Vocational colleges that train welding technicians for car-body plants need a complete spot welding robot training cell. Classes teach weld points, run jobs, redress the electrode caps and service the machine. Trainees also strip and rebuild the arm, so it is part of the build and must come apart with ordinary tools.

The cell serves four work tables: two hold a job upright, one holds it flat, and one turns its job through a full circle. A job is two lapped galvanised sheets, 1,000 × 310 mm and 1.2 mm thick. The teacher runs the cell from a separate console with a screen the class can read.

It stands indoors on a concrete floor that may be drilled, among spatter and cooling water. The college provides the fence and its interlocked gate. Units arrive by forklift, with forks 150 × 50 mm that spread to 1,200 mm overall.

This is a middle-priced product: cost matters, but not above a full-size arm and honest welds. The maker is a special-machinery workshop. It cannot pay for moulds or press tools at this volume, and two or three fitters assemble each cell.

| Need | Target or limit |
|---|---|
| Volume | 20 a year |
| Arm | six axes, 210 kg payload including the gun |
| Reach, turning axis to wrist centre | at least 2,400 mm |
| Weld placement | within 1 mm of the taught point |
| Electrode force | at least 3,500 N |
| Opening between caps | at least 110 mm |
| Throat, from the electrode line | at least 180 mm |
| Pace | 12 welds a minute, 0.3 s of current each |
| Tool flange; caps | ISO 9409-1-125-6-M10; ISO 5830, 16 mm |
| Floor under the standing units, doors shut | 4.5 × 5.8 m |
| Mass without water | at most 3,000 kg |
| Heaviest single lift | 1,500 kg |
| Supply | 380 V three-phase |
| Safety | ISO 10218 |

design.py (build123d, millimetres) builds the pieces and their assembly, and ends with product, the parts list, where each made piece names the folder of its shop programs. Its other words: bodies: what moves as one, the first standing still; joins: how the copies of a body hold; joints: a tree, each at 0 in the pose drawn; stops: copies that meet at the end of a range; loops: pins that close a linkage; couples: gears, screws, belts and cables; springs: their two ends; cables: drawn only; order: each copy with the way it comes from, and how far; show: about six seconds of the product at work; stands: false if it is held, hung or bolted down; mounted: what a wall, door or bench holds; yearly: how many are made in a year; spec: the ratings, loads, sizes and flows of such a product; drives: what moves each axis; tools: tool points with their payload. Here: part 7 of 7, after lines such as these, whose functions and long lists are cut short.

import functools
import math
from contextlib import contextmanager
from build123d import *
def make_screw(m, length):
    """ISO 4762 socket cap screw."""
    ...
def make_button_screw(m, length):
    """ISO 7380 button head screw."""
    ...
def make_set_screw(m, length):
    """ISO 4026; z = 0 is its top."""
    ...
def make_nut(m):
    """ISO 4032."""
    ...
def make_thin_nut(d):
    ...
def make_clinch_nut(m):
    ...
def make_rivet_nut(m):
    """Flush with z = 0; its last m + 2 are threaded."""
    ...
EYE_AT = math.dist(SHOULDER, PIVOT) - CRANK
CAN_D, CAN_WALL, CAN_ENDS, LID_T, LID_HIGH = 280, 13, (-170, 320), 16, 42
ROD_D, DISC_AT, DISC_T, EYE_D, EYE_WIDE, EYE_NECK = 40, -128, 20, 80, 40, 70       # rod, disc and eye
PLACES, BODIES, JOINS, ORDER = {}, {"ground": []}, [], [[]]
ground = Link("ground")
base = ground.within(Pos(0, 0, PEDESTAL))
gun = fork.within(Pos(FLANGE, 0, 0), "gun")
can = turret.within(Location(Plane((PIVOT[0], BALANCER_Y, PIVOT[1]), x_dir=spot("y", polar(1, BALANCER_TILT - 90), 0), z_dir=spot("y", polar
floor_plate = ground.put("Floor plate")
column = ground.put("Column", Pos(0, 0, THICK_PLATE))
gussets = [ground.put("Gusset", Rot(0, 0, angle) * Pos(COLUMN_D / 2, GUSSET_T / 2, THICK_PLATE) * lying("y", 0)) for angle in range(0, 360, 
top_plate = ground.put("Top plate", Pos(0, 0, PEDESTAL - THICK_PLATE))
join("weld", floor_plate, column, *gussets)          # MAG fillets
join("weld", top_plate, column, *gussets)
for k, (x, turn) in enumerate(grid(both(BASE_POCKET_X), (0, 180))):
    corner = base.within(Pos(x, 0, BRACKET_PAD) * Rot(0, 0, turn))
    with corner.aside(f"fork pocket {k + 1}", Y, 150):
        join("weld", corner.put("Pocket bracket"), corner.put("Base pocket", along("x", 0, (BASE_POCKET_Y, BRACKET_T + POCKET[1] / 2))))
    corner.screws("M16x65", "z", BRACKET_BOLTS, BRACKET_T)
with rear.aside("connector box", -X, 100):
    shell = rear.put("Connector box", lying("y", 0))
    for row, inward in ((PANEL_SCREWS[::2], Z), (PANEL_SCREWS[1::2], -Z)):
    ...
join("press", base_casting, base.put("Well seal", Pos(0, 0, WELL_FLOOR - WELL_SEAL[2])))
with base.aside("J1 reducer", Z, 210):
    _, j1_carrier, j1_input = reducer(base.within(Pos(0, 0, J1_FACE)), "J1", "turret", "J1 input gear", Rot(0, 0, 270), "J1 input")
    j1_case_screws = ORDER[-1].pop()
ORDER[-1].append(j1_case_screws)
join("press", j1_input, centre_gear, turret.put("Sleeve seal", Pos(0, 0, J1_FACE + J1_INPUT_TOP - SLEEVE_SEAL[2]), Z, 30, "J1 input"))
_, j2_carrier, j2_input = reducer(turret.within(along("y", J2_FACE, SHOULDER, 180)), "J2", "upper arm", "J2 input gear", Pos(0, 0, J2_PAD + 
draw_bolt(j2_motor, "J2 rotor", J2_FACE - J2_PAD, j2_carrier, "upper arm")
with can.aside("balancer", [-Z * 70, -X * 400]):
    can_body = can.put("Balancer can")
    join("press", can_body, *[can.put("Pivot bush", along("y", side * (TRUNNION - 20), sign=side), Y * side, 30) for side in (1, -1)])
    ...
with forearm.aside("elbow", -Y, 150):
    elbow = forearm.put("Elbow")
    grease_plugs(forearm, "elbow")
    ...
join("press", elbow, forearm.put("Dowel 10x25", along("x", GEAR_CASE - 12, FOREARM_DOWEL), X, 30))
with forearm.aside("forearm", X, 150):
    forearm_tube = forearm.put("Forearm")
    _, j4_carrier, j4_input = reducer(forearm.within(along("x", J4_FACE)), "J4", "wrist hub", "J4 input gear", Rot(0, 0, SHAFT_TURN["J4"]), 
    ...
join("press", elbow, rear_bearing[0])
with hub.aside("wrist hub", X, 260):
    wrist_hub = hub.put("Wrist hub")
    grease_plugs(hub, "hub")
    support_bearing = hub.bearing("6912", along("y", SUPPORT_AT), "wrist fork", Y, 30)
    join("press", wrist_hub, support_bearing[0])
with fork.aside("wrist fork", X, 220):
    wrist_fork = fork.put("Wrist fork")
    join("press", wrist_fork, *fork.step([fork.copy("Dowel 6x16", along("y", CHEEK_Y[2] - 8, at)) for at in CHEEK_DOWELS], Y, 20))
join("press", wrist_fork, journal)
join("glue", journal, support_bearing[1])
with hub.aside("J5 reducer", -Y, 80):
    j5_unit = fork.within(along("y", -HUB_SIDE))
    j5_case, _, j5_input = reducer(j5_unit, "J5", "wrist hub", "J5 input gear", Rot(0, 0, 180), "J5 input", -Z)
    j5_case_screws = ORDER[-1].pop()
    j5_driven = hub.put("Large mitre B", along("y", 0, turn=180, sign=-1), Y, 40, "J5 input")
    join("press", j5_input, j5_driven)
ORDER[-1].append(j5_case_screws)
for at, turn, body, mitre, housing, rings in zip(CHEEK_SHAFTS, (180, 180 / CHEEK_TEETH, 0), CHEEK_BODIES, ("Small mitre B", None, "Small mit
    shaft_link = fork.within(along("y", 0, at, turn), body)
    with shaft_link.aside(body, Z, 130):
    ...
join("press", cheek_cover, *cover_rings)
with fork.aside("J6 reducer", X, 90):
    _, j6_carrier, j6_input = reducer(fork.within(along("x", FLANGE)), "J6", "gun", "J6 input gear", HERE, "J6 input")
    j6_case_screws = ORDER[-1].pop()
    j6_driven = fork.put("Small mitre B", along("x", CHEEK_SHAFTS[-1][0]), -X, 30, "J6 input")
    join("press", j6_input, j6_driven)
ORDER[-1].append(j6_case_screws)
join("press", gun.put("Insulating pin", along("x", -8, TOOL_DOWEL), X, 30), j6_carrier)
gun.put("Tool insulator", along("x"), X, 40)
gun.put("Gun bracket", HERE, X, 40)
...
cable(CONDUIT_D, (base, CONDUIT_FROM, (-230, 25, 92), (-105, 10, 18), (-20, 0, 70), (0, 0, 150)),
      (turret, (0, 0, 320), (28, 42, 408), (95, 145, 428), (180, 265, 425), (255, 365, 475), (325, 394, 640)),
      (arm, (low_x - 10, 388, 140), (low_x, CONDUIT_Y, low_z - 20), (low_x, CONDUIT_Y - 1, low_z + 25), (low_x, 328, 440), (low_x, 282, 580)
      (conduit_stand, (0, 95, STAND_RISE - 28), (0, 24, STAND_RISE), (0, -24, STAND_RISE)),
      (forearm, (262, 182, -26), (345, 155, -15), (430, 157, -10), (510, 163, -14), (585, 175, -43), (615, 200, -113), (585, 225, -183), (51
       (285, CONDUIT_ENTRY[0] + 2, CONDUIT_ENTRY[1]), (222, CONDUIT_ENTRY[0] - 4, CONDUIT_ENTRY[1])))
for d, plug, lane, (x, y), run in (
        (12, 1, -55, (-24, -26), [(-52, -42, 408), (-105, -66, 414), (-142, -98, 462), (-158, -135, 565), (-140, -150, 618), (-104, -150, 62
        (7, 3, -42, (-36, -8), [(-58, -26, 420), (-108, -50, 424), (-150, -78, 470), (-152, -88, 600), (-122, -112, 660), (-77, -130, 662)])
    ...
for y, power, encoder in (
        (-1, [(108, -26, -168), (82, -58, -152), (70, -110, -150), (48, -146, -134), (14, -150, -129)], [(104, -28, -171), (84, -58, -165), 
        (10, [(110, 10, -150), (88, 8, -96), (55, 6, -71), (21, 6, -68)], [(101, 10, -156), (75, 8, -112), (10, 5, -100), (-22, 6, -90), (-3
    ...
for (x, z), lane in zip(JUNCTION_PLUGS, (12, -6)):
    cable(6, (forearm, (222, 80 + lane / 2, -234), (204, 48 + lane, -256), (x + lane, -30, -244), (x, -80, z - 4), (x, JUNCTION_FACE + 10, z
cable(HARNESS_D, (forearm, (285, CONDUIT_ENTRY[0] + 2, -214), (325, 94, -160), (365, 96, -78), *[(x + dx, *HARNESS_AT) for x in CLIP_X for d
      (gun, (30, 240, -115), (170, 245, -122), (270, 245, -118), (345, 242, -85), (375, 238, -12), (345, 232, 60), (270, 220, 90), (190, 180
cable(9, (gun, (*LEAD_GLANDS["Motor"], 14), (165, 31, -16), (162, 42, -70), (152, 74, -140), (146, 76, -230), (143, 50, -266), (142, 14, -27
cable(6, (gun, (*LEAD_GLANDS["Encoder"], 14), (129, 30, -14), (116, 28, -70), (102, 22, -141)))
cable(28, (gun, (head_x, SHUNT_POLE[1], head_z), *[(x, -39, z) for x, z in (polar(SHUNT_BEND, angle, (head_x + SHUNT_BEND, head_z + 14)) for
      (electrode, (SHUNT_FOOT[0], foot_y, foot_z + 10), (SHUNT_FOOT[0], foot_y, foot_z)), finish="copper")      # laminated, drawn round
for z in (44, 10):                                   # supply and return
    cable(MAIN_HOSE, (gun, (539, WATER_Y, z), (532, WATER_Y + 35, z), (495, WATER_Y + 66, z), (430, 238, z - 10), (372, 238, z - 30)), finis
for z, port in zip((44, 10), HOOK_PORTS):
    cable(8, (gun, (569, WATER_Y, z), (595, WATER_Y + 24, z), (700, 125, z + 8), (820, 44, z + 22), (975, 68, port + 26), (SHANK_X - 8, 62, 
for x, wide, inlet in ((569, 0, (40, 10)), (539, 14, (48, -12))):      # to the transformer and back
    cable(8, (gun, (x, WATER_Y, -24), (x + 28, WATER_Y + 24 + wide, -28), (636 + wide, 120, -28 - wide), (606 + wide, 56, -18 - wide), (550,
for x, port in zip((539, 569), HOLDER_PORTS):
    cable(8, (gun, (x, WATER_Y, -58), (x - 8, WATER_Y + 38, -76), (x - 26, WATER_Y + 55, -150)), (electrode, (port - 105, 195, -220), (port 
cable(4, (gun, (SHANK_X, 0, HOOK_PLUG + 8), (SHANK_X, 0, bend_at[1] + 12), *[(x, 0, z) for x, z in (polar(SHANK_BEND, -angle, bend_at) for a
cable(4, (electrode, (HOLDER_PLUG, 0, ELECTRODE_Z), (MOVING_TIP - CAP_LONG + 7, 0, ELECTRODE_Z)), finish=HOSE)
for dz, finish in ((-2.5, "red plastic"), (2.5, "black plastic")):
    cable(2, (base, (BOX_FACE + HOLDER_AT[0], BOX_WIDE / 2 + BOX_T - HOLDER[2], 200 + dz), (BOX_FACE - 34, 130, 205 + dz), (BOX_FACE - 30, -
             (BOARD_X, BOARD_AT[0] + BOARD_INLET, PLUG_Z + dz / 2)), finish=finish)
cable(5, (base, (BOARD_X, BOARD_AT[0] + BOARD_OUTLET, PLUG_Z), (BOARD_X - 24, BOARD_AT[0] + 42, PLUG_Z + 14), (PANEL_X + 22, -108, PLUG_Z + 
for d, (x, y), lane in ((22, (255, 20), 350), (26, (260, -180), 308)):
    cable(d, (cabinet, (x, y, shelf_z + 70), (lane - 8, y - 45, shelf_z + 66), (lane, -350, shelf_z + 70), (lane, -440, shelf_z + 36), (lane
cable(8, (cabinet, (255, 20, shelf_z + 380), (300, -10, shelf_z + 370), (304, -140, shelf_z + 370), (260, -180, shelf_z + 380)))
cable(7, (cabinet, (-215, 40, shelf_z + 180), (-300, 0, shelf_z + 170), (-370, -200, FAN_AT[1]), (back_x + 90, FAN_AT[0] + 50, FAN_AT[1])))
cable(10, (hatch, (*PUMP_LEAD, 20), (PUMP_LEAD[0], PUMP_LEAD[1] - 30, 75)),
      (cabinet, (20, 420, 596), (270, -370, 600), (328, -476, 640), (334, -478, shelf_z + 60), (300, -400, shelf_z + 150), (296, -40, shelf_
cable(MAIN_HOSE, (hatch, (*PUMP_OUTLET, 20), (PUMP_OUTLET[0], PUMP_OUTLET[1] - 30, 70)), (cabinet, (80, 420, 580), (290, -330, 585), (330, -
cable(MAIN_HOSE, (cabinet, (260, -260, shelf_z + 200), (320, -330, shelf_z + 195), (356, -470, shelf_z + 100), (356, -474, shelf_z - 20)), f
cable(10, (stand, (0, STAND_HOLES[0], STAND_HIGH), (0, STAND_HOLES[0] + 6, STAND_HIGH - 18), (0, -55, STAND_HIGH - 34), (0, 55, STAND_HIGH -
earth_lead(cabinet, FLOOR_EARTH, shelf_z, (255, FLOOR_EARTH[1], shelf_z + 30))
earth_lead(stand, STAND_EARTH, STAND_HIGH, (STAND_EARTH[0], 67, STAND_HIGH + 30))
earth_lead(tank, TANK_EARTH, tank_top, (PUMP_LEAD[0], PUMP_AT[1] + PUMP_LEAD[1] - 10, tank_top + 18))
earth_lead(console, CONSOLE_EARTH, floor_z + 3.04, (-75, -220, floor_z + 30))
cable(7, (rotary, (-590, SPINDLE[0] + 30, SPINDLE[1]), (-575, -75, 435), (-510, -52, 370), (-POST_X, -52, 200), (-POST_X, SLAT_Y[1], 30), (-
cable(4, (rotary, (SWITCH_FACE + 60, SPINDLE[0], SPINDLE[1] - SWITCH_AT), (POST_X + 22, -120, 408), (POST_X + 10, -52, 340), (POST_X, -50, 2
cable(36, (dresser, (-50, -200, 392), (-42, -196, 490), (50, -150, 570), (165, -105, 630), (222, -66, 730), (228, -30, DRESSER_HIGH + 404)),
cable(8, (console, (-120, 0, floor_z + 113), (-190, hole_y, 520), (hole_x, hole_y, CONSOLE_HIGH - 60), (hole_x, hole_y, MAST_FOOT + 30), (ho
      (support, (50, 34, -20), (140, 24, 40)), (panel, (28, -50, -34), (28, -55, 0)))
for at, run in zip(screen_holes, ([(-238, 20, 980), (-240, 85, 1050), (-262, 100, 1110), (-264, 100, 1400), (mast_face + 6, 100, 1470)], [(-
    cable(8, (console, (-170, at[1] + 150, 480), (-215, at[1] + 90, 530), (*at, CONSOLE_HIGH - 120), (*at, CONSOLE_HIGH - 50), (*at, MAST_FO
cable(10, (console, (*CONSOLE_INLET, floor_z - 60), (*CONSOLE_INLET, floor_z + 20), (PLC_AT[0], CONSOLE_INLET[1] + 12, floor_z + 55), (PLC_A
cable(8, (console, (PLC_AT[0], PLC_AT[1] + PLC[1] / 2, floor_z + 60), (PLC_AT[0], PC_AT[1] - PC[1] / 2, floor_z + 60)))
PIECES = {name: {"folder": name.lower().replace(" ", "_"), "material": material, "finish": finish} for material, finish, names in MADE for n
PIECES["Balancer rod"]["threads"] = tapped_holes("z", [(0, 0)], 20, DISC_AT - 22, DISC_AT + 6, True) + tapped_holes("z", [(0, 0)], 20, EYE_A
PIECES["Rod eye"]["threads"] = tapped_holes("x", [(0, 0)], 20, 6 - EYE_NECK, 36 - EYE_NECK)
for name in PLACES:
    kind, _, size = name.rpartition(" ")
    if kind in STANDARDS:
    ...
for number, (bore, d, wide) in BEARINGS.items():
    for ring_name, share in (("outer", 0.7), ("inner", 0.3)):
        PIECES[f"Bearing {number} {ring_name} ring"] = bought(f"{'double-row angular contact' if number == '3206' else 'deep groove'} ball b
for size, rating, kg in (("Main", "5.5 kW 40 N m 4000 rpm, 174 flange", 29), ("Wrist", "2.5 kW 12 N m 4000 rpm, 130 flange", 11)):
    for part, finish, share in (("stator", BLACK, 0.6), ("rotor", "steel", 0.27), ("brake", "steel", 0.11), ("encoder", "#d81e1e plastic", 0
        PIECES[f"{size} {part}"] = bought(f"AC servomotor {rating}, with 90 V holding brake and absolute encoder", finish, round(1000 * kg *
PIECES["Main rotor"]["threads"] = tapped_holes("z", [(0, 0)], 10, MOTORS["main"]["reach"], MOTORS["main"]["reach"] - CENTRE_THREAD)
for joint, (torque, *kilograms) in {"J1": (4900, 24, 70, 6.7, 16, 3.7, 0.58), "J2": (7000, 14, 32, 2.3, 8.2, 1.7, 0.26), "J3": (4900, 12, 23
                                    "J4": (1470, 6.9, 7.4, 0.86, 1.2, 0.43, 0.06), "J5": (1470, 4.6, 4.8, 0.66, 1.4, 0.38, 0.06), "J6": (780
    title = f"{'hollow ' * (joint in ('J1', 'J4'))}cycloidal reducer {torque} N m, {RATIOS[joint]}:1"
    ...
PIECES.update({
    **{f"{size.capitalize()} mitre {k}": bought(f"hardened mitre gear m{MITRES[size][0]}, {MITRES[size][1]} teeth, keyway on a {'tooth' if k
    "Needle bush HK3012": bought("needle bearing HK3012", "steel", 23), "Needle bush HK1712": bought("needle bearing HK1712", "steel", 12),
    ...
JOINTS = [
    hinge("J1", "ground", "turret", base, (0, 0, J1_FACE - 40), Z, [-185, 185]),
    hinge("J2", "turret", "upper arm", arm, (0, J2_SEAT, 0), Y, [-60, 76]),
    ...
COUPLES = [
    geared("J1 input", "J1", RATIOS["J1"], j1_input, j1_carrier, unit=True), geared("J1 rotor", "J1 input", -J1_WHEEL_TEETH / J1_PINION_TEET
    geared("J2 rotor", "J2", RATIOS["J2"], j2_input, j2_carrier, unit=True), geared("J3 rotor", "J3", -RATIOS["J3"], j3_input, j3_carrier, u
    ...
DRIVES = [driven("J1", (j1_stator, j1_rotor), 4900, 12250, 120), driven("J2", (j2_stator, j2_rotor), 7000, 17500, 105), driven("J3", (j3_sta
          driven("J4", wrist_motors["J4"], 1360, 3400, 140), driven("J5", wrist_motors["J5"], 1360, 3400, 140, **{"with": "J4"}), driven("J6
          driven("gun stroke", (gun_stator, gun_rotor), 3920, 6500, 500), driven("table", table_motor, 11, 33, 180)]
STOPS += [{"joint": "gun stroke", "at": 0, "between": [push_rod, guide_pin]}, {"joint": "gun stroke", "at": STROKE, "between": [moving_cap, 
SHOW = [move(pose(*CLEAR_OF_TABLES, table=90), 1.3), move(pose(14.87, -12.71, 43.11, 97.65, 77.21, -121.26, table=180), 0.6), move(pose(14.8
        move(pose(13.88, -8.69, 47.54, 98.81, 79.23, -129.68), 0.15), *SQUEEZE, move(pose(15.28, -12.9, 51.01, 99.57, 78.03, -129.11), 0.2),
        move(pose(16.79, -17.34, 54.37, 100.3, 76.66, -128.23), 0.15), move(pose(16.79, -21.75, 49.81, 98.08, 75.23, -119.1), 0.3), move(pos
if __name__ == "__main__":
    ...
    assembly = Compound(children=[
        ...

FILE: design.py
        *[place * make_screw(8, 40) for place in PLACES["Screw M8x40"]],  # Screw M8x40
        *[place * make_screw(8, 10) for place in PLACES["Screw M8x10"]],  # Screw M8x10
        *[place * make_thin_nut(12) for place in PLACES["Thin nut M12x1"]],  # Thin nut M12x1
        *[place * make_screw(5, 25) for place in PLACES["Screw M5x25"]],  # Screw M5x25
        *[place * make_screw(5, 20) for place in PLACES["Screw M5x20"]],  # Screw M5x20
        *[place * make_set_screw(6, 8) for place in PLACES["Set screw M6x8"]],  # Set screw M6x8
        *[place * make_screw(8, 45) for place in PLACES["Screw M8x45"]],  # Screw M8x45
        *[place * make_button_screw(5, 35) for place in PLACES["Button screw M5x35"]],  # Button screw M5x35
        *[place * make_clinch_nut(6) for place in PLACES["Clinch nut M6"]],  # Clinch nut M6
        *[place * make_screw(5, 10) for place in PLACES["Screw M5x10"]],  # Screw M5x10
        *[place * make_screw(5, 12) for place in PLACES["Screw M5x12"]],  # Screw M5x12
        *[place * make_screw(5, 40) for place in PLACES["Screw M5x40"]],  # Screw M5x40
        *[place * make_nut(8) for place in PLACES["Nut M8"]],  # Nut M8
        *[place * make_screw(6, 12) for place in PLACES["Screw M6x12"]],  # Screw M6x12
        *[place * make_rivet_nut(8) for place in PLACES["Rivet nut M8"]],  # Rivet nut M8
        *[place * make_screw(8, 20) for place in PLACES["Screw M8x20"]],  # Screw M8x20
        *[place * make_screw(6, 55) for place in PLACES["Screw M6x55"]],  # Screw M6x55
        *[place * make_screw(8, 100) for place in PLACES["Screw M8x100"]],  # Screw M8x100
        *[place * make_screw(6, 40) for place in PLACES["Screw M6x40"]],  # Screw M6x40
    ])

product = {
    "name": "Spot welding robot training cell",
    "yearly": 20,
    "pieces": PIECES,
    "bodies": BODIES,
    "joins": JOINS,
    "joints": JOINTS,
    "couples": COUPLES,
    "stops": STOPS,
    "loops": [{"between": ["balancer rod", "upper arm"], "at": can.point(0, 0, EYE_AT), "axis": [0, 1, 0]}],
    "springs": [{"copy": spring, "from": ["balancer rod", can.point(0, 0, DISC_AT + DISC_T)], "to": ["balancer", can.point(0, 0, CAN_ENDS[1] - 8)]}],
    "drives": DRIVES,
    "tools": [{"on": j6_carrier, "at": gun.point(0, 0, 0), "payload_kg": 210}],      # the arm's rating, of which the gun that is drawn takes 92 kg
    "cables": CABLES,
    "order": ORDER[0],
    "show": SHOW,
    "stands": False,
    "mounted": MOUNTED,      # only the pedestal and the dresser are anchored: the other units stand loose on their legs and braked castors
    "spec": {"grams": 2710000, "volts": 380}}
